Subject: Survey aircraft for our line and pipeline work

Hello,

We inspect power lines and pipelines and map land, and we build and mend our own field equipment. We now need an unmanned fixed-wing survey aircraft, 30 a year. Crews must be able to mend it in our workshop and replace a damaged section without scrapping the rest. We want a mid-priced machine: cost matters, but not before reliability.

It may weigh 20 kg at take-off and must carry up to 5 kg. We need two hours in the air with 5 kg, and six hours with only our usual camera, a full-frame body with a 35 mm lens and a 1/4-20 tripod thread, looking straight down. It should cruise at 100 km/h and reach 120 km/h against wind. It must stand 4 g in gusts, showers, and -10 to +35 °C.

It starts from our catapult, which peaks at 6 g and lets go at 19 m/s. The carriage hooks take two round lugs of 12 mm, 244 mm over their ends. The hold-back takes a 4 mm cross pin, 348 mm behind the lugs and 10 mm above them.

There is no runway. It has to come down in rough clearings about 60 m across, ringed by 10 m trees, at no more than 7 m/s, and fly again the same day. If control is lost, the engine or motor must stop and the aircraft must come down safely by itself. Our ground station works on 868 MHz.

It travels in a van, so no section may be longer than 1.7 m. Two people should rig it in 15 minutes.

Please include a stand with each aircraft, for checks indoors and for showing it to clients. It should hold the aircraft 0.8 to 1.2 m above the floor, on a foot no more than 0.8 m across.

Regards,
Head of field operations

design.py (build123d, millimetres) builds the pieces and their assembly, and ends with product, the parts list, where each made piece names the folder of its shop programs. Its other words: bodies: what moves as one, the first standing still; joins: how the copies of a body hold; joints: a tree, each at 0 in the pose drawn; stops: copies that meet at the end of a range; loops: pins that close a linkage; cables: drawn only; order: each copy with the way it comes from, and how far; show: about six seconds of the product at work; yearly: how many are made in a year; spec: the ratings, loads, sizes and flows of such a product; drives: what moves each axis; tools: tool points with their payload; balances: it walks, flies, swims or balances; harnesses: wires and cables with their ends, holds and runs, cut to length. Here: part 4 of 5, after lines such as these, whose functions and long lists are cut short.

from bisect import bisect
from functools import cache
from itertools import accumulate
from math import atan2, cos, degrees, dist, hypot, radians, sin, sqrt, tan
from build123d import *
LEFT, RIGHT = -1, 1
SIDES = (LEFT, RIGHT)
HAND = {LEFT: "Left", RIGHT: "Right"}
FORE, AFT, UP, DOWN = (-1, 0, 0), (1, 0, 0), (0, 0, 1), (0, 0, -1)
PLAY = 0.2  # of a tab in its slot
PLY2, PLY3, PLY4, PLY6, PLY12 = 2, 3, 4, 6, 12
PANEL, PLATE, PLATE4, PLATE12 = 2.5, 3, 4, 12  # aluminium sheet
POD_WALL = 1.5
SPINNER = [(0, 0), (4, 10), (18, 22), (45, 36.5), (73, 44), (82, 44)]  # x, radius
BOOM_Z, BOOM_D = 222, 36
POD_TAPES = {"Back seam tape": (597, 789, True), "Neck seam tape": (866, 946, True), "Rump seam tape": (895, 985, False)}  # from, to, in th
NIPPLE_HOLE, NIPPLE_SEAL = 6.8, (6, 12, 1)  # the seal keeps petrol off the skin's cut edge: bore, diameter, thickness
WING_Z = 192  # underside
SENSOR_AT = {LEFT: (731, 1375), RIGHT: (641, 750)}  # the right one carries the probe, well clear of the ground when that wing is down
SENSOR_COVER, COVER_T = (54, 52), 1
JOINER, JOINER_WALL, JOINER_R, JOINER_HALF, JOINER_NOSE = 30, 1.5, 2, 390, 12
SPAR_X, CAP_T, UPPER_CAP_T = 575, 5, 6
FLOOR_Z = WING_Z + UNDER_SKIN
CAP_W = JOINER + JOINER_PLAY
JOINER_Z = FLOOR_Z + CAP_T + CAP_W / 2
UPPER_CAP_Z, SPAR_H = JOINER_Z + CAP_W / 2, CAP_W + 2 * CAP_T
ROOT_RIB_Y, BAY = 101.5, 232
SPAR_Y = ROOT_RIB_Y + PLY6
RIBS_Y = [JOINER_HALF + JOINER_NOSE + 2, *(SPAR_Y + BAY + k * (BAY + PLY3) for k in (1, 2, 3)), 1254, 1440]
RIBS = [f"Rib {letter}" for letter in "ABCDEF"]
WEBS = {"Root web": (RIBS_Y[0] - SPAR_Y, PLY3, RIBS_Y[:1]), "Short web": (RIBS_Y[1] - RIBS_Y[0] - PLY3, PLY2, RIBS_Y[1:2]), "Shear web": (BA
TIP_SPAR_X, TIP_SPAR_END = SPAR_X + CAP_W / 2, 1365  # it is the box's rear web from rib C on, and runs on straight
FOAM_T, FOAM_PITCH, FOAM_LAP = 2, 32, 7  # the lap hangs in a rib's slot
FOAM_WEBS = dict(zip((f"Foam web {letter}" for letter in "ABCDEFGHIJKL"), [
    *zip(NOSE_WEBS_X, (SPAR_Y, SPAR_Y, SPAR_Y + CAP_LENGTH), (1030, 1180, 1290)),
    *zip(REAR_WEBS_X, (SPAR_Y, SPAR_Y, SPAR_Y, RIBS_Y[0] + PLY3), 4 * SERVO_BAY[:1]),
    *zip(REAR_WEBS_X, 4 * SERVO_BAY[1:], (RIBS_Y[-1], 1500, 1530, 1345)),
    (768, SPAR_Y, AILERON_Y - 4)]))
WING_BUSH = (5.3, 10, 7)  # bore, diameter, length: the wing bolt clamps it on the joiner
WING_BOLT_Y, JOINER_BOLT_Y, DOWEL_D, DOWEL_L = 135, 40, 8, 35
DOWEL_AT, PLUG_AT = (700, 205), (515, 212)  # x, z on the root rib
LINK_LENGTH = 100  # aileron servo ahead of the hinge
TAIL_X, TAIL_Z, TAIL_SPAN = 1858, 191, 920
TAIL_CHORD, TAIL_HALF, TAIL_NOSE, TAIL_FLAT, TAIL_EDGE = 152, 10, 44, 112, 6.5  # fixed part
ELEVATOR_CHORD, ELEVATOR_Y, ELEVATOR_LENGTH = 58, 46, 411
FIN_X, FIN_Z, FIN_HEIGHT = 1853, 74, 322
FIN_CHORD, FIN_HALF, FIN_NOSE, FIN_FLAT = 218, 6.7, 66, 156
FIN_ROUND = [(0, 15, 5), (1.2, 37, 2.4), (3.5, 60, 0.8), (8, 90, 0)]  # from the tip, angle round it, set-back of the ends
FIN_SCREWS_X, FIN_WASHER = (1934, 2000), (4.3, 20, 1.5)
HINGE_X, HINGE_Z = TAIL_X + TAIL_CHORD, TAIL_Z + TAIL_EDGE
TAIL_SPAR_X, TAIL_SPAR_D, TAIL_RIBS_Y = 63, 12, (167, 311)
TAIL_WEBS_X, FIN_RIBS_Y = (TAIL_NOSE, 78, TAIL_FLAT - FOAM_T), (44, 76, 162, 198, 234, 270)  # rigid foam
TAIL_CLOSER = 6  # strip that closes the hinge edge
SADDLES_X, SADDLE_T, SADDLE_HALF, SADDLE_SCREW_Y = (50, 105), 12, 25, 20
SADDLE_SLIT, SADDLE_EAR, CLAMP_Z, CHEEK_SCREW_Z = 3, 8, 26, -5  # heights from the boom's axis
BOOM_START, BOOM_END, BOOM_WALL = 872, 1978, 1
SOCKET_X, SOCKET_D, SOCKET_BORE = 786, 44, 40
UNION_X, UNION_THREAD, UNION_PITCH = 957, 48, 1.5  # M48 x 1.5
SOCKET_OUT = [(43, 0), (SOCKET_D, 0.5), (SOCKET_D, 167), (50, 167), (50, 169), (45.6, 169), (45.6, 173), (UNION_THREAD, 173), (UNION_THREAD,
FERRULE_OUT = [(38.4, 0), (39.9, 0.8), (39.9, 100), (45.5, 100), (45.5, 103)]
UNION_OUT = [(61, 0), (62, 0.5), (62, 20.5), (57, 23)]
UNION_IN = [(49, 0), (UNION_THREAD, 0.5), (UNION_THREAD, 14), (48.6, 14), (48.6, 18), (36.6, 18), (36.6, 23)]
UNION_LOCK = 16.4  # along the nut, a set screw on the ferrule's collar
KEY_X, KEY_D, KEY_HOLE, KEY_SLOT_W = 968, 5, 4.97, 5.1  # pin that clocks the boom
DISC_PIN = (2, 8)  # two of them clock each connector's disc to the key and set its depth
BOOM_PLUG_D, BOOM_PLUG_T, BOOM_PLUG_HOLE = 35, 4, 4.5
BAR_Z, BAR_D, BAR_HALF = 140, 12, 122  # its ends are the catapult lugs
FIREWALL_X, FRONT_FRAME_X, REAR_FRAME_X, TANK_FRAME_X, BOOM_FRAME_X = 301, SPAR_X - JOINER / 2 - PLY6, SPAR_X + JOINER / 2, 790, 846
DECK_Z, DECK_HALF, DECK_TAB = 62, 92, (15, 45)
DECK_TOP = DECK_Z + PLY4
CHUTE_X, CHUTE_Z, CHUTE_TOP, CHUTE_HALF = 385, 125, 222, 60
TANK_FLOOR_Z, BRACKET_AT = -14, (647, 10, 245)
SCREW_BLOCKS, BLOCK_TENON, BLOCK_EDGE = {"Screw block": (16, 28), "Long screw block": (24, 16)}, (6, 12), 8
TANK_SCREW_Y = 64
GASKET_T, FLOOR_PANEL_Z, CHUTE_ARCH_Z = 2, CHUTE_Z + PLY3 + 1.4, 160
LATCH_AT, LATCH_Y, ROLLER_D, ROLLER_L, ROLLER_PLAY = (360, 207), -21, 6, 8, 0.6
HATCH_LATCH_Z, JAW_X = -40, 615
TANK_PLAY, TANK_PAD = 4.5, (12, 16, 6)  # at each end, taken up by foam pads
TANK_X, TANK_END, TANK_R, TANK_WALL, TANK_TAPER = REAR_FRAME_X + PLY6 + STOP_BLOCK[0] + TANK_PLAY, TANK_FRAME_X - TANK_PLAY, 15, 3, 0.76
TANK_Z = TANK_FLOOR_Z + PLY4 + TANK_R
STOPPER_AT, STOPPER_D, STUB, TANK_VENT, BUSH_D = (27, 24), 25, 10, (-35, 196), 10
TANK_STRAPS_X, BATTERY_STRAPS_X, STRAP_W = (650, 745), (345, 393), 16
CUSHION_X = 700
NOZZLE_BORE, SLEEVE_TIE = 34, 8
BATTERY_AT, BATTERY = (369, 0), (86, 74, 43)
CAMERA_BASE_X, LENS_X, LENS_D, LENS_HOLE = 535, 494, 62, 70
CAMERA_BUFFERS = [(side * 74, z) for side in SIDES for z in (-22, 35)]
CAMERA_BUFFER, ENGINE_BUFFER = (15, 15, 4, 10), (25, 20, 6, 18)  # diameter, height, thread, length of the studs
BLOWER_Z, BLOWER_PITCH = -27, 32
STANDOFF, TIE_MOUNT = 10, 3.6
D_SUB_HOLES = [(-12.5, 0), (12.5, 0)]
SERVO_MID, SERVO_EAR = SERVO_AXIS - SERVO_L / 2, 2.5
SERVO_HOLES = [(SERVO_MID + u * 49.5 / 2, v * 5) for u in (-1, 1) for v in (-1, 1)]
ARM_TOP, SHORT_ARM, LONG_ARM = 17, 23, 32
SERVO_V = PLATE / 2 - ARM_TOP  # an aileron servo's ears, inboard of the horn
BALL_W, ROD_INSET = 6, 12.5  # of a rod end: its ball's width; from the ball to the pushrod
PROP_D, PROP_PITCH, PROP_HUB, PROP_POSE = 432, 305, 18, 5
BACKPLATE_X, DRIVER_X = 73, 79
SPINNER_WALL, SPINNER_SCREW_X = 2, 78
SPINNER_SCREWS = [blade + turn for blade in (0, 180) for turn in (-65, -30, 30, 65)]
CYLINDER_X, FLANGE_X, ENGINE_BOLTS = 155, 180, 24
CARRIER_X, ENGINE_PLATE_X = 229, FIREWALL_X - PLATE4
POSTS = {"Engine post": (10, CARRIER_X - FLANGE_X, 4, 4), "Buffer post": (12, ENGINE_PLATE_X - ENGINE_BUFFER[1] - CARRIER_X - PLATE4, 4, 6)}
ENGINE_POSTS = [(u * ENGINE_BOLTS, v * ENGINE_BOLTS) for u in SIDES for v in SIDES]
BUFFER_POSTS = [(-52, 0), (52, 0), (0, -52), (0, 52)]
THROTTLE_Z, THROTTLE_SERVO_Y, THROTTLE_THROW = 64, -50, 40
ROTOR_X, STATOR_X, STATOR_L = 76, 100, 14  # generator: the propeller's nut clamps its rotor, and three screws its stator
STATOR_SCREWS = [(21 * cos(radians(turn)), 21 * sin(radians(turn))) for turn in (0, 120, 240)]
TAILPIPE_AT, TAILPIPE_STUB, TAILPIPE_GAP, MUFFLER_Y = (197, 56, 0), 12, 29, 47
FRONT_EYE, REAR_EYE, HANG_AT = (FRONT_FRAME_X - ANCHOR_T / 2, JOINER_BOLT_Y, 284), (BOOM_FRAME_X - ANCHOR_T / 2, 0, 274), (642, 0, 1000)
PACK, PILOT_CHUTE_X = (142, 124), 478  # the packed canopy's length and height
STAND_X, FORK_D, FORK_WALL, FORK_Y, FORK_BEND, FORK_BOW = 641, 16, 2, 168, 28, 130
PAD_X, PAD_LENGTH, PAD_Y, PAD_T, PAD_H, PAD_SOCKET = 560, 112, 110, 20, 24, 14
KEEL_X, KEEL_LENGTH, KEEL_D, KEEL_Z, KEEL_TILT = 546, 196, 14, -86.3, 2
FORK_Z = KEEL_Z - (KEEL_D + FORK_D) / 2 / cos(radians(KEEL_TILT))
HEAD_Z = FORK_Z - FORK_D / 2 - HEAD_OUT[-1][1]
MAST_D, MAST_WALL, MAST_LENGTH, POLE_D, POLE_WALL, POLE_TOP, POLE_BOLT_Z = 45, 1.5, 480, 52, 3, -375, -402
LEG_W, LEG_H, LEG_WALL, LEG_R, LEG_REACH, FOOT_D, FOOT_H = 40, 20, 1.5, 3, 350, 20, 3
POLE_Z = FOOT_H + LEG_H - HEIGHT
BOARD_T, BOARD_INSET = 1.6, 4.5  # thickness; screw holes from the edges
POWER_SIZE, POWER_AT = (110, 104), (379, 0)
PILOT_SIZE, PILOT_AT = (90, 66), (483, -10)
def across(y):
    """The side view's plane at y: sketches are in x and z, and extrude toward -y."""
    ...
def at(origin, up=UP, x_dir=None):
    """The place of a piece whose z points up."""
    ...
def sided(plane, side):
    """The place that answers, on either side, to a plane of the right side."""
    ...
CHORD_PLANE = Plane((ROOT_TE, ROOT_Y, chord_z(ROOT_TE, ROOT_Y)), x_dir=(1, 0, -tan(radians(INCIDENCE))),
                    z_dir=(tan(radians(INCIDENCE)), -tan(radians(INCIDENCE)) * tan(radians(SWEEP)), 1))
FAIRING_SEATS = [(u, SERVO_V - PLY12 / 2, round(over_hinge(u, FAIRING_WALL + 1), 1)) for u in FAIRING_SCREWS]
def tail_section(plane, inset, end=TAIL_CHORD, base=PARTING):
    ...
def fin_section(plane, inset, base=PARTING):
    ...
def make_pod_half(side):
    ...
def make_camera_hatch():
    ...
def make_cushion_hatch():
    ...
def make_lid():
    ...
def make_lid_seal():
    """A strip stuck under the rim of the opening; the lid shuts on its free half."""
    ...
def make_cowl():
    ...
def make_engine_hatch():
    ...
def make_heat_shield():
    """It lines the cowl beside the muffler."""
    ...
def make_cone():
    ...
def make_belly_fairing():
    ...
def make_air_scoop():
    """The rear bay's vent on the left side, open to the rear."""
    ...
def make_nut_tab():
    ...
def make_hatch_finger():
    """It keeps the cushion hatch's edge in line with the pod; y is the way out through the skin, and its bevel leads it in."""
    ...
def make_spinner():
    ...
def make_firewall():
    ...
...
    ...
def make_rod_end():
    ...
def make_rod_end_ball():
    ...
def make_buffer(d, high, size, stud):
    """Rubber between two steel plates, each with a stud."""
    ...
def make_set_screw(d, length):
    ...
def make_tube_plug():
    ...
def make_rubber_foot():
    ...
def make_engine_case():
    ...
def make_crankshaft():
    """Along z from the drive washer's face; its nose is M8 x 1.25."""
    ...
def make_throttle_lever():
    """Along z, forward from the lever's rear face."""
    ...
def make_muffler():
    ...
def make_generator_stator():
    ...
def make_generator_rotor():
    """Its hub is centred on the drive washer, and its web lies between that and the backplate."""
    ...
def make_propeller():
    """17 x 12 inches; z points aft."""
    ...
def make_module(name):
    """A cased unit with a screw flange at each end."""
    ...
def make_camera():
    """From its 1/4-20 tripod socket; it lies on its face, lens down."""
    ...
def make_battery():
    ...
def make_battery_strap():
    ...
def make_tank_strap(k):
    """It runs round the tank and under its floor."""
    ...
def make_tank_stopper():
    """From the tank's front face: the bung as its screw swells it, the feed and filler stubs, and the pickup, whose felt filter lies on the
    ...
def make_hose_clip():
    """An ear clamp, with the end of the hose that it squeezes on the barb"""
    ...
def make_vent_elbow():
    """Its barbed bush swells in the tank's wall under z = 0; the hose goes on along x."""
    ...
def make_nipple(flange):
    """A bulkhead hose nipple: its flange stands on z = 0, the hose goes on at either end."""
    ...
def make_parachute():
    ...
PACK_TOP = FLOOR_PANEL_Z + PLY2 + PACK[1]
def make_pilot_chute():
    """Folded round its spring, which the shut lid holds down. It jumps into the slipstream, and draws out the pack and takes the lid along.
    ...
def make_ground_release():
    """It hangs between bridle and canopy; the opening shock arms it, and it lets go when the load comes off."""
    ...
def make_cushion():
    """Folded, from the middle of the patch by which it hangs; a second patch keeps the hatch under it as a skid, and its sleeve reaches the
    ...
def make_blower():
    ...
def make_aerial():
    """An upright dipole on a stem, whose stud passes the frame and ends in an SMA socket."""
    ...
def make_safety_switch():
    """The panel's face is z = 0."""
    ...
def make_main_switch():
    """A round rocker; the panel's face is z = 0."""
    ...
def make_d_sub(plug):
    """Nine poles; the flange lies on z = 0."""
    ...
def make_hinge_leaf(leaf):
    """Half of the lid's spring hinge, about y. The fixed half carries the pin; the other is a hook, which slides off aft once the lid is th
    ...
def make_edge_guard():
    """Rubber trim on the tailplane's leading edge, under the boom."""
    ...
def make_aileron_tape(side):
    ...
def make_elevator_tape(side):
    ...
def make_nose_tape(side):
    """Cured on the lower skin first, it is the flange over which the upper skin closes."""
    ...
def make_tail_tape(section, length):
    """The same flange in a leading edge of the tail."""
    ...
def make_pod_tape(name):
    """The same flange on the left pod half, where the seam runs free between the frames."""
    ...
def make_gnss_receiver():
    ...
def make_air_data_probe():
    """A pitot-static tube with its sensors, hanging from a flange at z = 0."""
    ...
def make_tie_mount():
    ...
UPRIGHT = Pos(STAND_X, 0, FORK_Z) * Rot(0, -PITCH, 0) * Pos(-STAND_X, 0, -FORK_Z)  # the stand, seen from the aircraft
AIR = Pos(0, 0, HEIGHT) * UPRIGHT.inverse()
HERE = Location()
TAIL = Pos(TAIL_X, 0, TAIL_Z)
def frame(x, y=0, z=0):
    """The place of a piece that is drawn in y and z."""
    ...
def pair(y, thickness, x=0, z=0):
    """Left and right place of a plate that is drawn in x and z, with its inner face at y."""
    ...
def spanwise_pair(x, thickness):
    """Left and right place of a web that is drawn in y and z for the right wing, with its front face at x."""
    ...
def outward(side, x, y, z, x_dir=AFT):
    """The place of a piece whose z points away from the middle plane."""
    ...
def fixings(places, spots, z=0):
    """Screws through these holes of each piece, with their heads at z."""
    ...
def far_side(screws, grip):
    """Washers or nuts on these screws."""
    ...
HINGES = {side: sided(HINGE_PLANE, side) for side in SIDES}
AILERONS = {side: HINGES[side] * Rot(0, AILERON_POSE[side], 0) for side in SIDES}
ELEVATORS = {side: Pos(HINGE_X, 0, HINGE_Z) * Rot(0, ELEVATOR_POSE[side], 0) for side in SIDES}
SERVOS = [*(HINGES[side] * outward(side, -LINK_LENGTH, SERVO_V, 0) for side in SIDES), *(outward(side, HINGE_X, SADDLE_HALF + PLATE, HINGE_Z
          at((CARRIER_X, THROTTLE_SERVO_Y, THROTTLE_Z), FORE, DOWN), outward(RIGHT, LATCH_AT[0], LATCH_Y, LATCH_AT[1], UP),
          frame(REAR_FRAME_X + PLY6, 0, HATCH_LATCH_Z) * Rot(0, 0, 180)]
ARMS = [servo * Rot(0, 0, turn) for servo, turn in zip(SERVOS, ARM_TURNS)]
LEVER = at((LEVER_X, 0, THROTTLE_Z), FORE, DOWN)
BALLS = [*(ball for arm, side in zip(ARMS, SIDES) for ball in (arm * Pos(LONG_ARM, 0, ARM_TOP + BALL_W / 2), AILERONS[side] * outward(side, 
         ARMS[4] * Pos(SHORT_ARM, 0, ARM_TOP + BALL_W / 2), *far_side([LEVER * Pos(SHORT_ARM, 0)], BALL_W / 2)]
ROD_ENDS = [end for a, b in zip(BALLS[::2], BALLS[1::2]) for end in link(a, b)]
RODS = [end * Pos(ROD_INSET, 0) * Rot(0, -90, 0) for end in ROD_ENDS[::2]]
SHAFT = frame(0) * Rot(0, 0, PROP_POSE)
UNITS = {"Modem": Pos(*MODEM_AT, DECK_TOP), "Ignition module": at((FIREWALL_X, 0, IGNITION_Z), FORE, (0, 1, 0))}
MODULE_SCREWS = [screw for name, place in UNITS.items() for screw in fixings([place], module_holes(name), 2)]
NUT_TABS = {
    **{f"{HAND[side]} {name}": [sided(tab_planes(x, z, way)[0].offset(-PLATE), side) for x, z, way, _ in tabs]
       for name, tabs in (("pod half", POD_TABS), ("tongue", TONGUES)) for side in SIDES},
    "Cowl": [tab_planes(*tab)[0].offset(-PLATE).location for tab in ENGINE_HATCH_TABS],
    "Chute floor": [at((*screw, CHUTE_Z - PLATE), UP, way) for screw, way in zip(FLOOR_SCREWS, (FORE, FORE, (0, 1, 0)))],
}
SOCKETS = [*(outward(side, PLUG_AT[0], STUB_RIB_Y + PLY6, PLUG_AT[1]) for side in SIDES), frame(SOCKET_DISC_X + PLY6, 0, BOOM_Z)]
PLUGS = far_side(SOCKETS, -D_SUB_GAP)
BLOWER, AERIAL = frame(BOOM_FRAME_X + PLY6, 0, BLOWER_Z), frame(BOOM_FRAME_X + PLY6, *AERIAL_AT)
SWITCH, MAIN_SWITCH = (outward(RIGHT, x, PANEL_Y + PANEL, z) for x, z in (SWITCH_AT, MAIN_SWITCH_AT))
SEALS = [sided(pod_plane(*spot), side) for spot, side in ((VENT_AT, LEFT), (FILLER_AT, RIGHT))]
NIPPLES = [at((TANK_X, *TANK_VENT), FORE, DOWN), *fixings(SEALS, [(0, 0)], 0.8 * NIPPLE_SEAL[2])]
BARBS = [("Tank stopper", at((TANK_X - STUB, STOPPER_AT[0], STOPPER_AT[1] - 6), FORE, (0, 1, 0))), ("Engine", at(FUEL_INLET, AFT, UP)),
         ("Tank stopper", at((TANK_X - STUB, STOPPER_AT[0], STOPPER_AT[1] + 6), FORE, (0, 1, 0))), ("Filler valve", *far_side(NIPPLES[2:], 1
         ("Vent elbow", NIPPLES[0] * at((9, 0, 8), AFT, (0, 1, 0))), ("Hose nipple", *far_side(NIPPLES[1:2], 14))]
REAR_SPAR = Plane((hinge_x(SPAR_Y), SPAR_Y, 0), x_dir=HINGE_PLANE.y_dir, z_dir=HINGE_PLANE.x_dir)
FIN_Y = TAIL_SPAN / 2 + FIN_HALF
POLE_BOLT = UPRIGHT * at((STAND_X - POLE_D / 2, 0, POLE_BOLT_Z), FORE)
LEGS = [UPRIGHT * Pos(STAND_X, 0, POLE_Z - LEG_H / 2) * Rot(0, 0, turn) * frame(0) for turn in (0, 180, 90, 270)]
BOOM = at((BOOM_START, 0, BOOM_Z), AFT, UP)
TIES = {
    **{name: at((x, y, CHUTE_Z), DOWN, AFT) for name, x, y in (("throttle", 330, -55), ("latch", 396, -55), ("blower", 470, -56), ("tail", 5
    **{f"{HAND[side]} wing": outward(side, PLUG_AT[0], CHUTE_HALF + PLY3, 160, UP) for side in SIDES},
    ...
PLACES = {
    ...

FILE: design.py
    "Pilot chute": [Pos(PILOT_CHUTE_X, 0, PACK_TOP)],
    "Ground release": [Pos(CHUTE_X + PLY3 + PACK[0] + 8, -20, FLOOR_PANEL_Z + PLY2)],
    "Hatch jaw": [frame(JAW_X)],
    "Cushion": [Pos(CUSHION_X, 0, TANK_FLOOR_Z)],
    "Cushion nozzle": [at((BOOM_FRAME_X, 0, BLOWER_Z), FORE)],
    "Sleeve tie": [at((BOOM_FRAME_X - SLEEVE_TIE, 0, BLOWER_Z), FORE)],
    "Blower": [BLOWER],
    "Blower screw": fixings([BLOWER], BLOWER_SCREWS, 4),
    # fuel
    **{name: [Pos(TANK_X, 0, TANK_Z)] for name in ("Tank", "Front tank strap", "Rear tank strap")},
    "Tank pad": [*(frame(TANK_X - TANK_PLAY, y, z) for y, z in ((-TANK_SCREW_Y, 10), (TANK_SCREW_Y, 10), (4, 196))),
                 *(at((TANK_FRAME_X, side * 49, z), FORE, (0, 1, 0)) for side in SIDES for z in (20, 90))],
    "Tank stopper": [Pos(TANK_X, *STOPPER_AT)],
    "Hose clip": [barb * Pos(0, 0, -0.5) for _, barb in BARBS],
    "Nipple seal": SEALS,
    "Nipple nut": far_side(SEALS, POD_WALL + 0.12),
    "Vent elbow": NIPPLES[:1],
    "Hose nipple": NIPPLES[1:2],
    "Filler valve": NIPPLES[2:],
    # electrics and camera
    "Power board": [Pos(*POWER_AT, DECK_TOP + STANDOFF)],
    "Autopilot board": [Pos(*PILOT_AT, DECK_TOP + STANDOFF)],
    "Standoff": fixings([HERE], STANDOFFS, DECK_TOP),
    "Standoff screw": [at((x, y, DECK_Z), DOWN) for x, y in STANDOFFS],
    "Board screw": fixings([HERE], STANDOFFS, DECK_TOP + STANDOFF + BOARD_T),
    **{name: [place] for name, place in UNITS.items()},
    "Module screw": MODULE_SCREWS,
    "Module nut": far_side(MODULE_SCREWS[:2], 2 + PLY4) + far_side(MODULE_SCREWS[2:], 2 + PLY6),
    "Battery": [Pos(*BATTERY_AT, DECK_Z - BATTERY[2] / 2)],
    "Battery strap": [Pos(x, 0, DECK_Z) for x in BATTERY_STRAPS_X],
    "Safety switch": [SWITCH],
    "Switch nut": [SWITCH],
    "Main switch": [MAIN_SWITCH],
    "Aerial": [AERIAL],
    "Aerial nut": far_side([AERIAL], PLY6),
    "D-sub socket": SOCKETS,
    "D-sub plug": PLUGS,
    "Socket screw": fixings(SOCKETS, D_SUB_HOLES, 1),
    "Socket nut": far_side(fixings(SOCKETS, D_SUB_HOLES, 0), PLY6),
    "Plug screw": fixings(PLUGS, D_SUB_HOLES, 1),
    "Plug nut": far_side(fixings(PLUGS, D_SUB_HOLES, 0), PLY6),
    "Tie mount": list(TIES.values()),
    "Camera": [Pos(CAMERA_BASE_X, 0, 0)],
    "Camera plate": [frame(CAMERA_BASE_X)],
    "Tripod screw": [frame(CAMERA_BASE_X + PLATE4)],
    "Camera buffer": [at((FRONT_FRAME_X, y, z), FORE) for y, z in CAMERA_BUFFERS],
    "Camera buffer nut": [frame(FRONT_FRAME_X + PLY6, y, z) for y, z in CAMERA_BUFFERS],
    "Camera plate nut": [at((CAMERA_BASE_X, y, z), FORE) for y, z in CAMERA_BUFFERS],
    # engine
    "Engine plate": [frame(ENGINE_PLATE_X)],
    "Engine buffer": [frame(ENGINE_PLATE_X - ENGINE_BUFFER[1], y, z) for y, z in BUFFER_POSTS],
    "Engine buffer nut": [frame(FIREWALL_X, y, z) for y, z in BUFFER_POSTS],
    "Buffer post": [frame(CARRIER_X + PLATE4, y, z) for y, z in BUFFER_POSTS],
    "Engine post": [frame(FLANGE_X, y, z) for y, z in ENGINE_POSTS],
    "Engine carrier": [frame(CARRIER_X)],
    "Post screw": [*(at((CARRIER_X, y, z), FORE) for y, z in BUFFER_POSTS), *(frame(CARRIER_X + PLATE4, y, z) for y, z in ENGINE_POSTS)],
    "Engine screw": [at((FLANGE_X - 5, y, z), FORE) for y, z in ENGINE_POSTS],
    "Crankshaft": [SHAFT * Pos(0, 0, DRIVER_X)],
    "Throttle lever": [LEVER],
    "Tailpipe": [outward(RIGHT, *TAILPIPE_AT)],
    "Generator stator": [frame(STATOR_X)],
    "Stator screw": [at((STATOR_X, y, z), FORE) for y, z in STATOR_SCREWS],
    "Generator rotor": [frame(ROTOR_X)],
    "Backplate": [SHAFT * Pos(0, 0, BACKPLATE_X)],
    "Propeller": [SHAFT * Pos(0, 0, BACKPLATE_X - PROP_HUB / 2)],
    "Propeller washer": [at((BACKPLATE_X - PROP_HUB, 0, 0), FORE)],
    "Propeller nut": [at((BACKPLATE_X - PROP_HUB - 2, 0, 0), FORE)],
    "Spinner": far_side([SHAFT], -SPINNER[-1][0]),
    "Spinner screw": [SHAFT * Rot(0, 0, turn) * at((SPINNER[-1][1], 0, SPINNER_SCREW_X), AFT) for turn in SPINNER_SCREWS],
    # controls
    "Servo": SERVOS,
    "Servo output": ARMS,
    "Long servo arm": ARMS[:2],
    "Servo arm": ARMS[2:],
    "Servo screw": fixings(SERVOS[2:5], SERVO_HOLES, SERVO_EAR),
    "Servo tapping screw": fixings(SERVOS[:2] + SERVOS[5:], SERVO_HOLES, SERVO_EAR),
    "Rod end": ROD_ENDS,
    "Rod end ball": BALLS,
    "Link screw": fixings(BALLS, [(0, 0)], BALL_W / 2),
    "Aileron pushrod": RODS[:2],
    "Throttle pushrod": RODS[2:],
    # wings
    **{f"{HAND[side]} {face} wing skin": [sided(CHORD_PLANE, side)] for side in SIDES for face in ("upper", "lower")},
    **{f"{HAND[side]} {name}": [HINGES[side]] for side in SIDES for name in ("servo fairing", "aileron tape")},
    **{f"{HAND[side]} sensor cover": [Pos(x, side * y, WING_Z - COVER_T)] for side, (x, y) in SENSOR_AT.items()},
    "Fairing screw": [HINGES[side] * Pos(u, side * v, z) for side in SIDES for u, v, z in FAIRING_SEATS],
    "GNSS receiver": [Pos(SENSOR_AT[LEFT][0], -SENSOR_AT[LEFT][1], WING_Z)],
    "Air data probe": [Pos(*SENSOR_AT[RIGHT], WING_Z - COVER_T)],
    "Root rib": pair(ROOT_RIB_Y, PLY6),
    "Dowel block": pair(SPAR_Y, PLY12),
    **{name: pair(y, PLY3) for name, y in zip(RIBS, RIBS_Y)},
    "Lower spar cap": [at((SPAR_X, side * SPAR_Y, FLOOR_Z), UP, (side, 0, 0)) for side in SIDES],
    "Upper spar cap": [at((SPAR_X, side * SPAR_Y, UPPER_CAP_Z), UP, (side, 0, 0)) for side in SIDES],
    **{name: [frame(x, side * (y - length / 2), JOINER_Z) for side in SIDES for y in ends for x in (SPAR_X - CAP_W / 2 - thickness, TIP_SPAR_X) if x < SPAR_X or y <= RIBS_Y[2]]
       for name, (length, thickness, ends) in WEBS.items()},
    "Nose rib": pair(RIBS_Y[3], PLY3),
    "Tip spar": spanwise_pair(TIP_SPAR_X, PLY4),
    **{name: spanwise_pair(x, FOAM_T) for name, (x, _, _) in FOAM_WEBS.items()},
    "Rear spar": [sided(REAR_SPAR, LEFT) * Rot(180, 0, 0), REAR_SPAR.offset(-PLY4).location],
    **{name: [HINGES[side] * place for side, place in zip(SIDES, pair(SERVO_V - PLY12, PLY12))] for name in ("Servo rib", "Servo plate")},
    "Aileron": list(AILERONS.values()),
    "Aileron skin": [place * Rot(0, top_slope(AILERON_SECTION), 0) * Pos(0, 0, -AILERON_SKIN) for place in AILERONS.values()],
    "Aileron horn": [place * across(PLATE / 2).location for place in AILERONS.values()],
    "Wing dowel": [outward(side, DOWEL_AT[0], SPAR_Y + PLY12 - DOWEL_L, DOWEL_AT[1]) for side in SIDES],
    "Wing bush": [Pos(SPAR_X, side * WING_BOLT_Y, JOINER_Z + JOINER / 2) for side in SIDES],
    "Wing bolt": [Pos(SPAR_X, side * WING_BOLT_Y, JOINER_Z + JOINER / 2 + WING_BUSH[2]) for side in SIDES],
    # boom and tail
    "Boom socket": [BOOM * Pos(0, 0, SOCKET_X - BOOM_START)],
    "Socket disc": [frame(SOCKET_DISC_X, 0, BOOM_Z)],
    "Boom": [BOOM],
    "Boom ferrule": [BOOM],
    "Boom disc": [frame(BOOM_DISC_X, 0, BOOM_Z)],
    "Key pin": [Pos(KEY_X, 0, BOOM_Z + 16.5)],
    "Disc pin": [at((x + PLY6 / 2, 0, BOOM_Z + end * (d / 2 - PLAY - DISC_PIN[1])), (0, 0, end)) for x, d in ((SOCKET_DISC_X, SOCKET_D), (BOOM_DISC_X, SOCKET_BORE)) for end in SIDES],
    "Union nut": [BOOM * Pos(0, 0, UNION_X - BOOM_START)],
    "Union lock screw": [outward(RIGHT, UNION_X + UNION_LOCK, FERRULE_OUT[-1][0] / 2 + 8, BOOM_Z)],
    "Boom plug": [frame(BOOM_END - BOOM_PLUG_T, 0, BOOM_Z)],
    "Tail saddle": [frame(TAIL_X + x - SADDLE_T / 2, 0, BOOM_Z) for x in SADDLES_X],
    "Clamp screw": [outward(RIGHT, TAIL_X + x, SADDLE_EAR, BOOM_Z + CLAMP_Z) for x in SADDLES_X],
    "Servo cheek": pair(SADDLE_HALF, PLATE, HINGE_X, HINGE_Z),
    **{name: [outward(side, TAIL_X + x, SADDLE_HALF + PLATE, BOOM_Z + CHEEK_SCREW_Z) for side in SIDES] for name, x in zip(("Tail lock screw", "Cheek screw"), SADDLES_X)},
    "Tailplane screw": [TAIL * at((x, y, -TAIL_HALF), DOWN) for x, y in TAIL_SCREWS],
    "Tailplane skin": [TAIL * Rot(180, 0, 0), TAIL],
    "Tail spar": [TAIL * outward(RIGHT, TAIL_SPAR_X, (1 - TAIL_SPAN) / 2, 0)],
    "Tail centre rib": pair(SADDLE_SCREW_Y - PLY12 / 2, PLY12, TAIL_X, TAIL_Z),
    "Tail rib": [pair(y, PLY3, TAIL_X, TAIL_Z)[k] for k in range(2) for y in TAIL_RIBS_Y],
    "Tail web": [TAIL * frame(x, side * (TAIL_RIBS_Y[0] + k * (TAIL_BAY + PLY3) - TAIL_BAY / 2)) for side in SIDES for k in range(3) for x in TAIL_WEBS_X],
    "Tailplane nose tape": [TAIL],
    "Tail tip rib": pair(TAIL_SPAN / 2 - PLATE4, PLATE4, TAIL_X, TAIL_Z),
    "Tail closer": [Pos(HINGE_X - TAIL_CLOSER / 2, side * (TAIL_SPAN / 2 - PLATE4 - CLOSER_LENGTH / 2), TAIL_Z) for side in SIDES],
    "Edge guard": [TAIL],
    "Elevator": [ELEVATORS[side] * Pos(0, side * (ELEVATOR_Y + ELEVATOR_LENGTH / 2)) for side in SIDES],
    **{f"{HAND[side]} elevator tape": [Pos(HINGE_X, side * (ELEVATOR_Y + ELEVATOR_LENGTH / 2), HINGE_Z)] for side in SIDES},
    "Drive pin": far_side(fixings(ARMS[2:4], [(SHORT_ARM, 0)], ARM_TOP), 3),
    "Drive bush": [ELEVATORS[side] * outward(side, DRIVE_PIN_AT[0], ELEVATOR_Y, DRIVE_PIN_AT[1]) for side in SIDES],
    "Left fin skin": [outward(LEFT, FIN_X, -side * FIN_Y, FIN_Z) for side in SIDES],
    "Right fin skin": [outward(RIGHT, FIN_X, side * FIN_Y, FIN_Z + FIN_HEIGHT) for side in SIDES],
    "Fin spar": pair(FIN_Y - PLY12 / 2, PLY12, FIN_X, FIN_Z),
    "Fin rib": [Pos(FIN_X, side * FIN_Y, FIN_Z + y) for side in SIDES for y in FIN_RIBS_Y],

    "Fin tip rib": [Pos(FIN_X, side * FIN_Y, FIN_Z + y) for side in SIDES for y in (FIN_SPAR_END - 2 * FOAM_T, FIN_HEIGHT - FIN_SPAR_END)],
    "Fin nose tape": [outward(LEFT, FIN_X, -side * FIN_Y, FIN_Z + FIN_HEIGHT / 2) for side in SIDES],
    "Fin washer": [outward(side, FIN_SCREWS_X[0], FIN_Y + FIN_HALF, TAIL_Z) for side in SIDES],
    "Front fin screw": [outward(side, FIN_SCREWS_X[0], FIN_Y + FIN_HALF + FIN_WASHER[2], TAIL_Z) for side in SIDES],
    "Rear fin screw": [outward(side, FIN_SCREWS_X[1], FIN_Y + FIN_HALF, TAIL_Z) for side in SIDES],
    # stand
    "Stand fork": [UPRIGHT * frame(STAND_X, 0, FORK_Z)],
    **{f"{HAND[side]} stand pad": [outward(side, PAD_X, PAD_Y, BAR_Z)] for side in SIDES},
    "Stand keel": [Pos(STAND_X, 0, KEEL_Z) * Rot(0, -KEEL_TILT, 0) * frame(KEEL_X - STAND_X)],
    "Stand head": [UPRIGHT * Pos(STAND_X, 0, HEAD_Z)],
    "Stand mast": [UPRIGHT * Pos(STAND_X, 0, MAST_Z)],
    "Stand pole": [UPRIGHT * Pos(STAND_X, 0, POLE_Z)],
    "Stand beam": LEGS[:1],
    "Stand leg": LEGS[2:],
    "Tube plug": fixings(LEGS, [(0, 0)], LEG_REACH),
    "Rubber foot": [leg * Pos(0, -LEG_H / 2, LEG_REACH - 12) * Rot(-90, 0, 0) for leg in LEGS],
    "Pole bolt": [POLE_BOLT],
    "Pole nut": far_side([POLE_BOLT], POLE_D),
}


def placed(name, piece):
    """A piece that has no entry in PLACES is drawn where it stands."""
    return [AIR * place * piece for place in PLACES.get(name, [HERE])]


if __name__ == "__main__":
    assembly = Compound(children=[
        *placed("Left pod half", make_pod_half(LEFT)),  # Left pod half
        *placed("Right pod half", make_pod_half(RIGHT)),  # Right pod half
        *placed("Back seam tape", make_pod_tape("Back seam tape")),  # Back seam tape
        *placed("Neck seam tape", make_pod_tape("Neck seam tape")),  # Neck seam tape
        *placed("Rump seam tape", make_pod_tape("Rump seam tape")),  # Rump seam tape
        *placed("Cowl", make_cowl()),  # Cowl
        *placed("Engine hatch", make_engine_hatch()),  # Engine hatch
        *placed("Heat shield", make_heat_shield()),  # Heat shield
        *placed("Camera hatch", make_camera_hatch()),  # Camera hatch
        *placed("Cushion hatch", make_cushion_hatch()),  # Cushion hatch
        *placed("Lid", make_lid()),  # Lid
        *placed("Lid seal", make_lid_seal()),  # Lid seal
        *placed("Cone", make_cone()),  # Cone
        *placed("Belly fairing", make_belly_fairing()),  # Belly fairing
        *placed("Air scoop", make_air_scoop()),  # Air scoop
        *placed("Nut tab", make_nut_tab()),  # Nut tab
        *placed("Hatch finger", make_hatch_finger()),  # Hatch finger
        *placed("Camera window", make_pin(LENS_D, 2, 0.3)),  # Camera window
        *placed("Cowl screw", make_screw(3, 6, "button")),  # Cowl screw
        *placed("Camera hatch screw", make_screw(3, 6, "button")),  # Camera hatch screw
        *placed("Cushion hatch screw", make_screw(3, 6, "button")),  # Cushion hatch screw
        *placed("Cone screw", make_screw(3, 6, "button")),  # Cone screw
        *placed("Engine hatch screw", make_screw(3, 6, "button")),  # Engine hatch screw
        *placed("Lid screw", make_screw(3, 6, "button")),  # Lid screw
        *placed("Lid nut", make_hexagon(3, 5.5, 2.4)),  # Lid nut
        *placed("Belly screw", make_screw(2.9, 13, "pan")),  # Belly screw
        *placed("Wedge screw", make_screw(2.2, 4.5, "pan")),  # Wedge screw
        *placed("Firewall", make_firewall()),  # Firewall
        *placed("Firewall bung", make_firewall_bung()),  # Firewall bung
        *placed("Front frame", make_front_frame()),  # Front frame
        *placed("Rear frame", make_rear_frame()),  # Rear frame
        *placed("Tank frame", make_tank_frame()),  # Tank frame
        *placed("Boom frame", make_boom_frame()),  # Boom frame
        *placed("Socket ring", make_socket_ring()),  # Socket ring
        *placed("Hatch sill", make_hatch_sill()),  # Hatch sill
        *placed("Deck", make_deck()),  # Deck
        *placed("Switch plate", make_switch_plate()),  # Switch plate
        *placed("Stop block", make_stop_block()),  # Stop block
        *placed("Screw block", make_screw_block("Screw block")),  # Screw block
        *placed("Long screw block", make_screw_block("Long screw block")),  # Long screw block
        *placed("Chute floor", make_chute_floor()),  # Chute floor
        *placed("Floor panel", make_floor_panel()),  # Floor panel
        *placed("Floor gasket", make_floor_gasket()),  # Floor gasket
        *placed("Chute side", make_chute_side()),  # Chute side
        *placed("Chute wall", make_chute_wall()),  # Chute wall
        *placed("Latch plate", make_latch_plate()),  # Latch plate
        *placed("Bar cheek", make_bar_cheek()),  # Bar cheek
        *placed("Tank floor", make_tank_floor()),  # Tank floor
        *placed("Loom bracket", make_loom_bracket()),  # Loom bracket
        *placed("Stub rib", make_stub_rib()),  # Stub rib
        *placed("Joiner", make_joiner()),  # Joiner
        *placed("Joiner nose", make_joiner_nose()),  # Joiner nose
        *placed("Joiner nut", make_joiner_nut()),  # Joiner nut
        *placed("Joiner spacer", make_joiner_spacer()),  # Joiner spacer
        *placed("Catapult bar", make_catapult_bar()),  # Catapult bar
        *placed("Launch spigot", make_launch_spigot()),  # Launch spigot
        *placed("Front anchor", make_front_anchor()),  # Front anchor
        *placed("Rear anchor", make_rear_anchor()),  # Rear anchor
        *placed("Floor screw", make_screw(3, 10, "button")),  # Floor screw
        *placed("Tank floor screw", make_screw(2.9, 16, "pan")),  # Tank floor screw
        *placed("Spigot washer", make_ring(10.5, 30, 2.5)),  # Spigot washer
        *placed("Spigot nut", make_lock_nut(10, 16, 8.4, 11.4)),  # Spigot nut
        *placed("Joiner bolt", make_screw(5, 60)),  # Joiner bolt
        *placed("Firewall bolt", make_screw(5, 20)),  # Firewall bolt
        *placed("Frame washer", make_ring(5.3, 15, 1)),  # Frame washer
        *placed("Frame nut", make_lock_nut(5, 8, 4.7, 6.2)),  # Frame nut
        *placed("Lid rib", make_lid_rib()),  # Lid rib
        *placed("Lid spine", make_lid_spine()),  # Lid spine
        *placed("Hatch jaw", make_hatch_jaw()),  # Hatch jaw
        *placed("Fixed hinge leaf", make_hinge_leaf("fixed")),  # Fixed hinge leaf
        *placed("Moving hinge leaf", make_hinge_leaf("moving")),  # Moving hinge leaf
        *placed("Hinge screw", make_screw(2.2, 6.5, "pan")),  # Hinge screw
        *placed("Latch sleeve", make_ring(3.2, ROLLER_D, ROLLER_L)),  # Latch sleeve
        *placed("Latch screw", make_screw(3, 12)),  # Latch screw
        *placed("Parachute", make_parachute()),  # Parachute
        *placed("Pilot chute", make_pilot_chute()),  # Pilot chute
        *placed("Ground release", make_ground_release()),  # Ground release
        *placed("Cushion", make_cushion()),  # Cushion
        *placed("Cushion nozzle", make_cushion_nozzle()),  # Cushion nozzle
        *placed("Sleeve tie", make_ring(39.4, 42, 4.8)),  # Sleeve tie
        *placed("Blower", make_blower()),  # Blower
        *placed("Blower screw", make_screw(2.2, 9.5, "pan")),  # Blower screw
        *placed("Tank", make_tank()),  # Tank
        *placed("Tank pad", make_tank_pad()),  # Tank pad
        *placed("Front tank strap", make_tank_strap(0)),  # Front tank strap
        *placed("Rear tank strap", make_tank_strap(1)),  # Rear tank strap
        *placed("Tank stopper", make_tank_stopper()),  # Tank stopper
        *placed("Vent elbow", make_vent_elbow()),  # Vent elbow
        *placed("Hose nipple", make_nipple(14)),  # Hose nipple
        *placed("Filler valve", make_nipple(16)),  # Filler valve
        *placed("Nipple seal", make_ring(*NIPPLE_SEAL)),  # Nipple seal
        *placed("Nipple nut", make_hexagon(6, 10, 2)),  # Nipple nut
        *placed("Hose clip", make_hose_clip()),  # Hose clip
        *placed("Tie mount", make_tie_mount()),  # Tie mount
        *placed("Power board", make_board(POWER_SIZE)),  # Power board
        *placed("Autopilot board", make_board(PILOT_SIZE)),  # Autopilot board
        *placed("Standoff", make_hexagon(3, 5.5, STANDOFF)),  # Standoff
        *placed("Standoff screw", make_screw(3, 8)),  # Standoff screw
        *placed("Board screw", make_screw(3, 6)),  # Board screw
        *placed("Modem", make_module("Modem")),  # Modem
        *placed("Ignition module", make_module("Ignition module")),  # Ignition module
        *placed("Module screw", make_screw(3, 12)),  # Module screw
        *placed("Module nut", make_lock_nut(3, 5.5, 2.4, 4)),  # Module nut
        *placed("Main switch", make_main_switch()),  # Main switch
        *placed("Battery", make_battery()),  # Battery
        *placed("Battery strap", make_battery_strap()),  # Battery strap
        *placed("Safety switch", make_safety_switch()),  # Safety switch
        *placed("Switch nut", make_hexagon(6, 8, 1.6)),  # Switch nut
        *placed("Aerial", make_aerial()),  # Aerial
        *placed("Aerial nut", make_hexagon(6.35, 8, 1.6)),  # Aerial nut
        *placed("D-sub socket", make_d_sub(False)),  # D-sub socket
        *placed("D-sub plug", make_d_sub(True)),  # D-sub plug
        *placed("Socket screw", make_screw(2, 10, "pan")),  # Socket screw
        *placed("Socket nut", make_hexagon(2, 4, 1.6)),  # Socket nut
        *placed("Plug screw", make_screw(2, 10, "pan")),  # Plug screw
        *placed("Plug nut", make_hexagon(2, 4, 1.6)),  # Plug nut
        *placed("Camera", make_camera()),  # Camera
        *placed("Camera plate", make_camera_plate()),  # Camera plate
        *placed("Tripod screw", make_screw(6.35, 9.5)),  # Tripod screw
        *placed("Camera buffer", make_buffer(*CAMERA_BUFFER)),  # Camera buffer
        *placed("Camera buffer nut", make_hexagon(4, 7, 3.2)),  # Camera buffer nut
        *placed("Camera plate nut", make_lock_nut(4, 7, 3.2, 5)),  # Camera plate nut
        *placed("Engine plate", make_engine_plate()),  # Engine plate
        *placed("Engine buffer", make_buffer(*ENGINE_BUFFER)),  # Engine buffer
        *placed("Engine buffer nut", make_lock_nut(6, 10, 5.2, 7)),  # Engine buffer nut
        *placed("Engine post", make_post("Engine post")),  # Engine post
        *placed("Buffer post", make_post("Buffer post")),  # Buffer post
        *placed("Engine carrier", make_engine_carrier()),  # Engine carrier
        *placed("Post screw", make_screw(4, 12)),  # Post screw
        *placed("Engine screw", make_screw(4, 12)),  # Engine screw
        *placed("Engine", make_engine_case()),  # Engine
        *placed("Crankshaft", make_crankshaft()),  # Crankshaft
        *placed("Throttle lever", make_throttle_lever()),  # Throttle lever
        *placed("Muffler", make_muffler()),  # Muffler
        *placed("Tailpipe", make_tailpipe()),  # Tailpipe
        *placed("Generator stator", make_generator_stator()),  # Generator stator
        *placed("Stator screw", make_screw(3, 20)),  # Stator screw
        *placed("Generator rotor", make_generator_rotor()),  # Generator rotor
        *placed("Backplate", make_backplate()),  # Backplate
        *placed("Propeller", make_propeller()),  # Propeller
        *placed("Spinner", make_spinner()),  # Spinner
        *placed("Propeller washer", make_ring(8.4, 24, 2)),  # Propeller washer
        *placed("Propeller nut", make_lock_nut(8, 13, 6.8, 9.2)),  # Propeller nut
        *placed("Spinner screw", make_screw(2.5, 6, "button")),  # Spinner screw
        *placed("Servo", make_servo()),  # Servo
        *placed("Servo output", make_servo_output()),  # Servo output
        *placed("Long servo arm", make_servo_arm(LONG_ARM)),  # Long servo arm
        *placed("Servo arm", make_servo_arm(SHORT_ARM)),  # Servo arm
        *placed("Servo screw", make_screw(3, 6)),  # Servo screw
        *placed("Servo tapping screw", make_screw(2.2, 9.5, "pan")),  # Servo tapping screw
        *placed("Rod end", make_rod_end()),  # Rod end
        *placed("Rod end ball", make_rod_end_ball()),  # Rod end ball
        *placed("Link screw", make_screw(3, 10)),  # Link screw
        *placed("Aileron pushrod", make_rod(LINK_LENGTH - 2 * ROD_INSET)),  # Aileron pushrod
        *placed("Throttle pushrod", make_rod(-THROTTLE_SERVO_Y - 2 * ROD_INSET)),  # Throttle pushrod
        *placed("Left upper wing skin", make_wing_skin(1, LEFT)),  # Left upper wing skin
        *placed("Left lower wing skin", make_wing_skin(-1, LEFT)),  # Left lower wing skin
        *placed("Left servo fairing", make_servo_fairing(LEFT)),  # Left servo fairing
        *placed("Left sensor cover", make_sensor_cover(LEFT)),  # Left sensor cover
        *placed("Left aileron tape", make_aileron_tape(LEFT)),  # Left aileron tape
        *placed("Left nose tape", make_nose_tape(LEFT)),  # Left nose tape
        *placed("Left elevator tape", make_elevator_tape(LEFT)),  # Left elevator tape
        *placed("Left stand pad", make_stand_pad(LEFT)),  # Left stand pad
        *placed("Left fin skin", make_fin_skin(LEFT)),  # Left fin skin
        *placed("Right upper wing skin", make_wing_skin(1, RIGHT)),  # Right upper wing skin
        *placed("Right lower wing skin", make_wing_skin(-1, RIGHT)),  # Right lower wing skin
        *placed("Right servo fairing", make_servo_fairing(RIGHT)),  # Right servo fairing
        *placed("Right sensor cover", make_sensor_cover(RIGHT)),  # Right sensor cover
        *placed("Right aileron tape", make_aileron_tape(RIGHT)),  # Right aileron tape
        *placed("Right nose tape", make_nose_tape(RIGHT)),  # Right nose tape
        *placed("Right elevator tape", make_elevator_tape(RIGHT)),  # Right elevator tape
        *placed("Right stand pad", make_stand_pad(RIGHT)),  # Right stand pad
        *placed("Right fin skin", make_fin_skin(RIGHT)),  # Right fin skin
        *placed("Fairing screw", make_screw(2.9, 25, "pan")),  # Fairing screw
        *placed("GNSS receiver", make_gnss_receiver()),  # GNSS receiver
        *placed("Air data probe", make_air_data_probe()),  # Air data probe
        *placed("Root rib", make_root_rib()),  # Root rib
        *placed("Dowel block", make_dowel_block()),  # Dowel block
        *placed("Rib A", make_rib(0)),  # Rib A
        *placed("Rib B", make_rib(1)),  # Rib B
        *placed("Rib C", make_rib(2)),  # Rib C
        *placed("Rib D", make_rib(3)),  # Rib D
        *placed("Rib E", make_rib(4)),  # Rib E
        *placed("Rib F", make_rib(5)),  # Rib F
        *placed("Nose rib", make_nose_rib()),  # Nose rib
        *placed("Servo rib", make_servo_rib()),  # Servo rib
        *placed("Foam web A", make_foam_web("Foam web A")),  # Foam web A
        *placed("Foam web B", make_foam_web("Foam web B")),  # Foam web B
        *placed("Foam web C", make_foam_web("Foam web C")),  # Foam web C
        *placed("Foam web D", make_foam_web("Foam web D")),  # Foam web D
        *placed("Foam web E", make_foam_web("Foam web E")),  # Foam web E
        *placed("Foam web F", make_foam_web("Foam web F")),  # Foam web F
        *placed("Foam web G", make_foam_web("Foam web G")),  # Foam web G
        *placed("Foam web H", make_foam_web("Foam web H")),  # Foam web H
        *placed("Foam web I", make_foam_web("Foam web I")),  # Foam web I
        *placed("Foam web J", make_foam_web("Foam web J")),  # Foam web J
        *placed("Foam web K", make_foam_web("Foam web K")),  # Foam web K
        *placed("Foam web L", make_foam_web("Foam web L")),  # Foam web L
        *placed("Lower spar cap", make_spar_cap(False)),  # Lower spar cap
        *placed("Upper spar cap", make_spar_cap(True)),  # Upper spar cap
        *placed("Root web", make_web("Root web")),  # Root web
        *placed("Short web", make_web("Short web")),  # Short web
        *placed("Shear web", make_web("Shear web")),  # Shear web
        *placed("Tip spar", make_tip_spar()),  # Tip spar
        *placed("Rear spar", make_rear_spar()),  # Rear spar
        *placed("Servo plate", make_servo_plate()),  # Servo plate
        *placed("Aileron", make_aileron()),  # Aileron
        *placed("Aileron skin", make_aileron_skin()),  # Aileron skin
        *placed("Aileron horn", make_aileron_horn()),  # Aileron horn
        *placed("Wing dowel", make_pin(DOWEL_D, DOWEL_L)),  # Wing dowel
        *placed("Wing bush", make_ring(*WING_BUSH)),  # Wing bush
        *placed("Wing bolt", make_screw(5, 20, "button")),  # Wing bolt
        *placed("Boom socket", make_boom_socket()),  # Boom socket
        *placed("Socket disc", make_connector_disc(SOCKET_BORE)),  # Socket disc
        *placed("Boom", make_boom()),  # Boom
        *placed("Boom ferrule", make_boom_ferrule()),  # Boom ferrule
        *placed("Boom disc", make_connector_disc(BOOM_D - 2 * BOOM_WALL)),  # Boom disc
        *placed("Key pin", make_pin(KEY_D, 6, 0.5)),  # Key pin
        *placed("Disc pin", make_pin(*DISC_PIN, 0.2)),  # Disc pin
        *placed("Union nut", make_union_nut()),  # Union nut
        *placed("Union lock screw", make_set_screw(3, 8)),  # Union lock screw
        *placed("Boom plug", make_boom_plug()),  # Boom plug
        *placed("Tail saddle", make_tail_saddle()),  # Tail saddle
        *placed("Clamp screw", make_screw(4, 16)),  # Clamp screw
        *placed("Servo cheek", make_servo_cheek()),  # Servo cheek
        *placed("Cheek screw", make_screw(3, 8)),  # Cheek screw
        *placed("Tail lock screw", make_screw(3, 12)),  # Tail lock screw
        *placed("Tailplane screw", make_screw(4, 25, "button")),  # Tailplane screw
        *placed("Tailplane skin", make_tailplane_skin()),  # Tailplane skin
        *placed("Tail spar", make_tail_spar()),  # Tail spar
        *placed("Tail centre rib", make_tail_centre_rib()),  # Tail centre rib
        *placed("Tail rib", make_tail_rib()),  # Tail rib
        *placed("Tail web", make_tail_web()),  # Tail web
        *placed("Tailplane nose tape", make_tail_tape(tail_section, TAIL_SPAN - 10)),  # Tailplane nose tape
        *placed("Tail tip rib", make_tail_tip_rib()),  # Tail tip rib
        *placed("Tail closer", make_tail_closer()),  # Tail closer
        *placed("Edge guard", make_edge_guard()),  # Edge guard
        *placed("Elevator", make_elevator()),  # Elevator
        *placed("Fin spar", make_fin_spar()),  # Fin spar
        *placed("Fin rib", make_fin_rib(False)),  # Fin rib
        *placed("Fin tip rib", make_fin_rib(True)),  # Fin tip rib
        *placed("Fin nose tape", make_tail_tape(fin_section, FIN_HEIGHT - 2 * FIN_ROUND[-1][0])),  # Fin nose tape
        *placed("Drive bush", make_ring(*DRIVE_BUSH)),  # Drive bush
        *placed("Drive pin", make_screw(3, 20)),  # Drive pin
        *placed("Fin washer", make_ring(*FIN_WASHER)),  # Fin washer
        *placed("Front fin screw", make_screw(4, 20, "button")),  # Front fin screw
        *placed("Rear fin screw", make_screw(4, 20, "button")),  # Rear fin screw
        *placed("Stand fork", make_stand_fork()),  # Stand fork
        *placed("Stand keel", make_stand_keel()),  # Stand keel
        *placed("Stand head", make_stand_head()),  # Stand head
        *placed("Stand mast", make_stand_mast()),  # Stand mast
        *placed("Stand pole", make_stand_pole()),  # Stand pole
        *placed("Stand beam", make_stand_leg(-LEG_REACH)),  # Stand beam
        *placed("Stand leg", make_stand_leg(LEG_W / 2)),  # Stand leg
        *placed("Tube plug", make_tube_plug()),  # Tube plug
        *placed("Rubber foot", make_rubber_foot()),  # Rubber foot
        *placed("Pole bolt", make_screw(6, 60)),  # Pole bolt
        *placed("Pole nut", make_lock_nut(6, 10, 5.2, 7)),  # Pole nut
    ])


# ================================================================ the product

def every(*names):
    return [f"{name}-{k + 1}" for name in names for k in range(len(PLACES.get(name, [HERE])))]


def share(name, k, count):
    """The k-th set of so many copies."""
    return every(name)[(k - 1) * count:k * count]


def own(side, *names):
    """The copies of one side."""
    return [copy for name in names for copy in share(name, 1 + (side == RIGHT), len(PLACES[name]) // 2)]


def tabs(*owners):
    return [tab for tab, owner in zip(every("Nut tab"), (owner for owner, places in NUT_TABS.items() for _ in places)) if owner in owners]


def spot(x, y=0, z=0, place=HERE):
    """A point of the aircraft, or of a placed piece, in the product's frame."""
    return [round(c, 3) for c in (AIR * place * Pos(x, y, z)).position]


def way(place, x, y, z):
    return [round(c, 6) for c in (place * Pos(x, y, z)).position - place.position]


def heading(direction, place=HERE):
    """A direction of the aircraft, or of a placed piece, in the product's frame."""
    return way(AIR * place, *direction)


def thread(male, d, start, end, pitch=None):
    ends = [p if isinstance(p, tuple) else (0, 0, p) for p in (start, end)]
    return {"male": male, "d": d, "pitch": pitch or {3: 0.5, 4: 0.7, 6: 1, 8: 1.25}[d], "from": ends[0], "to": ends[1]}


def made(material, finish, *names, **more):
    return {name: {"folder": name.lower().replace(" ", "_"), "material": material, "finish": finish, **more} for name in names}


def standard(size, *names, **more):
    return {name: {"bought": size, **more} for name in names}


def bought(what, material, finish, grams, *threads, **more):
    return {"bought": what, "material": material, "finish": finish, "grams": grams, **({"threads": list(threads)} if threads else {}), **more}


def buffer(d, high, size, stud, grams):
    return bought(f"chloroprene rubber buffer mount {d} x {high} M{size}, two studs {stud} mm", "rubber CR", "black rubber", grams,
                  thread(True, size, 0, -stud), thread(True, size, high, high + stud))


def both(*names):
    return [f"{HAND[side]} {name}" for side in SIDES for name in names]


GREY, ORANGE, BLACK = "#a9a8a4 paint", "#f2620a paint", "black plastic"
ALUMINIUM, STAINLESS = "aluminium 6061-T6", "stainless steel 304"
ENGINE = "four-stroke petrol engine 30 cm3, 1.8 kW at 8500 rpm, with pump carburettor, muffler, Hall pickup and generator seat"
GENERATOR = "three-phase outrunner generator 100 W, 24 V at 6500 rpm"
SERVO = "standard brushless servo 6 V, 2 N m, travel 180 degrees, 67 rpm, steel gears, sealed, JST PA socket"
ROD_END, HINGE = "ball link M3 with a 3 mm bore", "take-apart spring hinge 40 x 64, self-opening, stainless"

# Screws in tapped metal and plain nuts get thread lock; wing bolts and cover screws, which come out often, have a nylon patch
PIECES = {
    **made("ABS", GREY, *both("pod half"), "Camera hatch", "Cushion hatch", "Lid"),
    **made("resin", GREY, "Cowl", "Engine hatch", "Cone", "Belly fairing", "Air scoop"),  # the first two are of a grade for 230 C, the others are tough grades
    **made("ABS", ORANGE, *both("upper wing skin", "lower wing skin", "sensor cover", "fin skin"), "Tailplane skin", "Aileron skin"),
    **made("resin", ORANGE, *both("servo fairing")),
    **made("ASA", "#2b2628 paint", "Spinner"),
    **made("ASA", BLACK, *both("stand pad")),
    **made("resin", BLACK, "Joiner nose", "Cushion nozzle"),
    **made("foam", "black rubber", "Floor gasket", "Tank pad"),
    **made("foam", "#d8cfa8 plastic", *FOAM_WEBS, "Tail web", "Fin rib", "Fin tip rib"),
    **made("HDPE", "white plastic", "Tank"),
    **made("plywood", "plywood", "Firewall", "Front frame", "Rear frame", "Tank frame", "Boom frame", "Socket ring", "Deck", "Stop block", "Chute floor", "Chute side",
           "Chute wall", "Latch plate", "Bar cheek", "Tank floor", "Loom bracket", "Stub rib", "Lid rib", "Root rib", *RIBS, *WEBS, "Tip spar", "Rear spar",
           *SCREW_BLOCKS, "Floor panel", "Hatch jaw", "Joiner spacer", "Nose rib", "Servo rib", "Servo plate", "Socket disc", "Boom disc", "Tail centre rib", "Tail rib", "Fin spar"),
    **made("spruce", "spruce", "Lower spar cap", "Upper spar cap", "Tail closer"),
    **made("cedar", ORANGE, "Aileron", "Elevator"),
    **made(ALUMINIUM, "aluminium", "Nut tab", "Joiner", "Joiner nut", "Launch spigot", "Lid spine", "Camera plate", "Engine plate", *POSTS,
           "Engine carrier", "Hatch finger", "Switch plate", "Backplate", "Aileron horn", "Boom", "Boom ferrule", "Tail spar", "Tail tip rib"),
    **made("aluminium 7075-T6", "aluminium", "Catapult bar", "Front anchor", "Rear anchor"),
    **made("rubber EPDM", "black rubber", "Boom plug"),
    **made("rubber FKM", "black rubber", "Firewall bung"),
    **made(ALUMINIUM, "black anodised aluminium", "Tail saddle", "Servo cheek"),
    **made(ALUMINIUM, "aluminium", "Boom socket", threads=[thread(True, UNION_THREAD, SOCKET_OUT[-3][1], SOCKET_OUT[-1][1], UNION_PITCH)]),
    **made(ALUMINIUM, "#c9b68a anodised aluminium", "Union nut",
           threads=[thread(False, UNION_THREAD, 0, UNION_IN[2][1], UNION_PITCH), thread(False, 3, *((0, -d / 2, UNION_LOCK) for d in (UNION_OUT[1][0], UNION_IN[3][0])))]),
    **made(STAINLESS, "stainless steel", "Tailpipe", "Stand fork", "Stand head", "Stand mast", "Stand pole", "Stand beam", "Stand leg"),
    **made(STAINLESS, "black paint", "Stand keel"),
    **made("FR4", "green", "Power board", "Autopilot board"),
    **made("plywood", "plywood", "Hatch sill", "Dowel block"),
    "Engine": bought(ENGINE, "aluminium", "aluminium", 880, *(thread(False, 3, *((STATOR_X + STATOR_L + depth, y, z) for depth in (0, 8))) for y, z in STATOR_SCREWS)),
    "Crankshaft": bought(ENGINE, "steel", "steel", 190, thread(True, 8, -38, -21)),
    "Throttle lever": bought(ENGINE, "steel", "steel", 8, thread(False, 3, (SHORT_ARM, 0, 0), (SHORT_ARM, 0, 3))),
    "Muffler": bought(ENGINE, "aluminium", "aluminium", 90, thread(False, 10, *(tuple(Vector(TAILPIPE_AT) + (0, y, 0)) for y in (-2, TAILPIPE_STUB)), 1)),
    "Generator stator": bought(GENERATOR, "copper", "copper", 130),
    "Generator rotor": bought(GENERATOR, "steel", "blackened steel", 120),
    "Propeller": bought("two-blade beech propeller 17 x 12, bore 8", "beech", "beech", 85),
    "Propeller washer": bought("large washer ISO7093 M8, 24 x 2", "steel", "zinc steel", 6),
    "Frame washer": bought("large washer ISO7093 M5, 15 x 1", "steel", "zinc steel", 1.2),
    "Spigot washer": bought("large washer ISO7093 M10, 30 x 2.5", "steel", "zinc steel", 12),
    "Fin washer": bought("large nylon washer 4.3 x 20 x 1.5", "PA6", "white plastic", 0.5),
    "Engine buffer": buffer(*ENGINE_BUFFER, 31),
    "Camera buffer": buffer(*CAMERA_BUFFER, 8),
    "Ignition module": bought("capacitor discharge ignition 7.5 V 0.5 A, with screened plug lead", "aluminium", "aluminium", 120),
    "Servo": bought(SERVO, "aluminium", BLACK, 57),
    "Servo output": bought(SERVO, "steel", "steel", 3),
    "Servo arm": bought("aluminium servo arm 23 mm, 25 teeth, M3, with its screw", "aluminium", "aluminium", 3, thread(False, 3, (SHORT_ARM, 0, ARM_TOP - 3), (SHORT_ARM, 0, ARM_TOP))),
    "Long servo arm": bought("aluminium servo arm 32 mm, 25 teeth, M3, with its screw", "aluminium", "aluminium", 4, thread(False, 3, (LONG_ARM, 0, ARM_TOP - 3), (LONG_ARM, 0, ARM_TOP))),
    "Rod end": bought(ROD_END, "PA6", BLACK, 1.2, thread(False, 3, (11, 0, 0), (21, 0, 0))),
    "Rod end ball": bought(ROD_END, "brass", "brass", 1.5),
    **{name: bought("sewn hinge of two aramid tapes 25 x 0.25, laminated on with epoxy", "fabric", ORANGE, grams, flexible=True)
       for kind, grams in (("aileron tape", 10), ("elevator tape", 7)) for name in both(kind)},
    **{name: bought("glass-fibre seam tape 25 x 0.25, laminated on with methacrylate", "fabric", "white fabric", grams, flexible=True)
       for names, grams in ((both("nose tape"), 14), (["Tailplane nose tape"], 9), (["Fin nose tape"], 3), (POD_TAPES, 1.2)) for name in names},
    "Wing bush": bought("spacer sleeve 10 x 5.3 x 7", "stainless steel", "stainless steel", 3.1),
    "Drive bush": bought("brass tube 4 x 0.45, 18 long", "brass", "brass", 0.8),
    "Edge guard": bought("self-adhesive rubber strip 50 x 1", "rubber", "black rubber", 15),
    "Fixed hinge leaf": bought(HINGE, "stainless steel", "stainless steel", 22),
    "Moving hinge leaf": bought(HINGE, "stainless steel", "stainless steel", 20),
    "Latch sleeve": bought("spacer sleeve 6 x 3.2 x 8", "brass", "brass", 1.4),
    "Parachute": bought(f"packed parachute 10 m2 for 20 kg, with bridle: two legs of {dist(FRONT_EYE, HANG_AT):.0f} and one of {dist(REAR_EYE, HANG_AT):.0f}", "fabric", "#d9441e fabric", 890),
    "Pilot chute": bought("sprung pilot chute 450 across, cap 70, 150 high when free, 25 N packed", "fabric", "white fabric", 60),
    "Ground release": bought("mechanical parachute ground release for 10 to 30 kg", "aluminium", "aluminium", 40),
    "Lid seal": bought("self-adhesive EPDM sealing strip 12 x 1", "rubber EPDM", "black rubber", 7),
    "Heat shield": bought("self-adhesive heat shield mat 1 mm, aluminium-faced glass fibre, 550 C", "glass", "aluminium", 14, flexible=True),
    "Sleeve tie": bought("cable tie 4.8 x 200", "PA6", BLACK, 1, flexible=True),
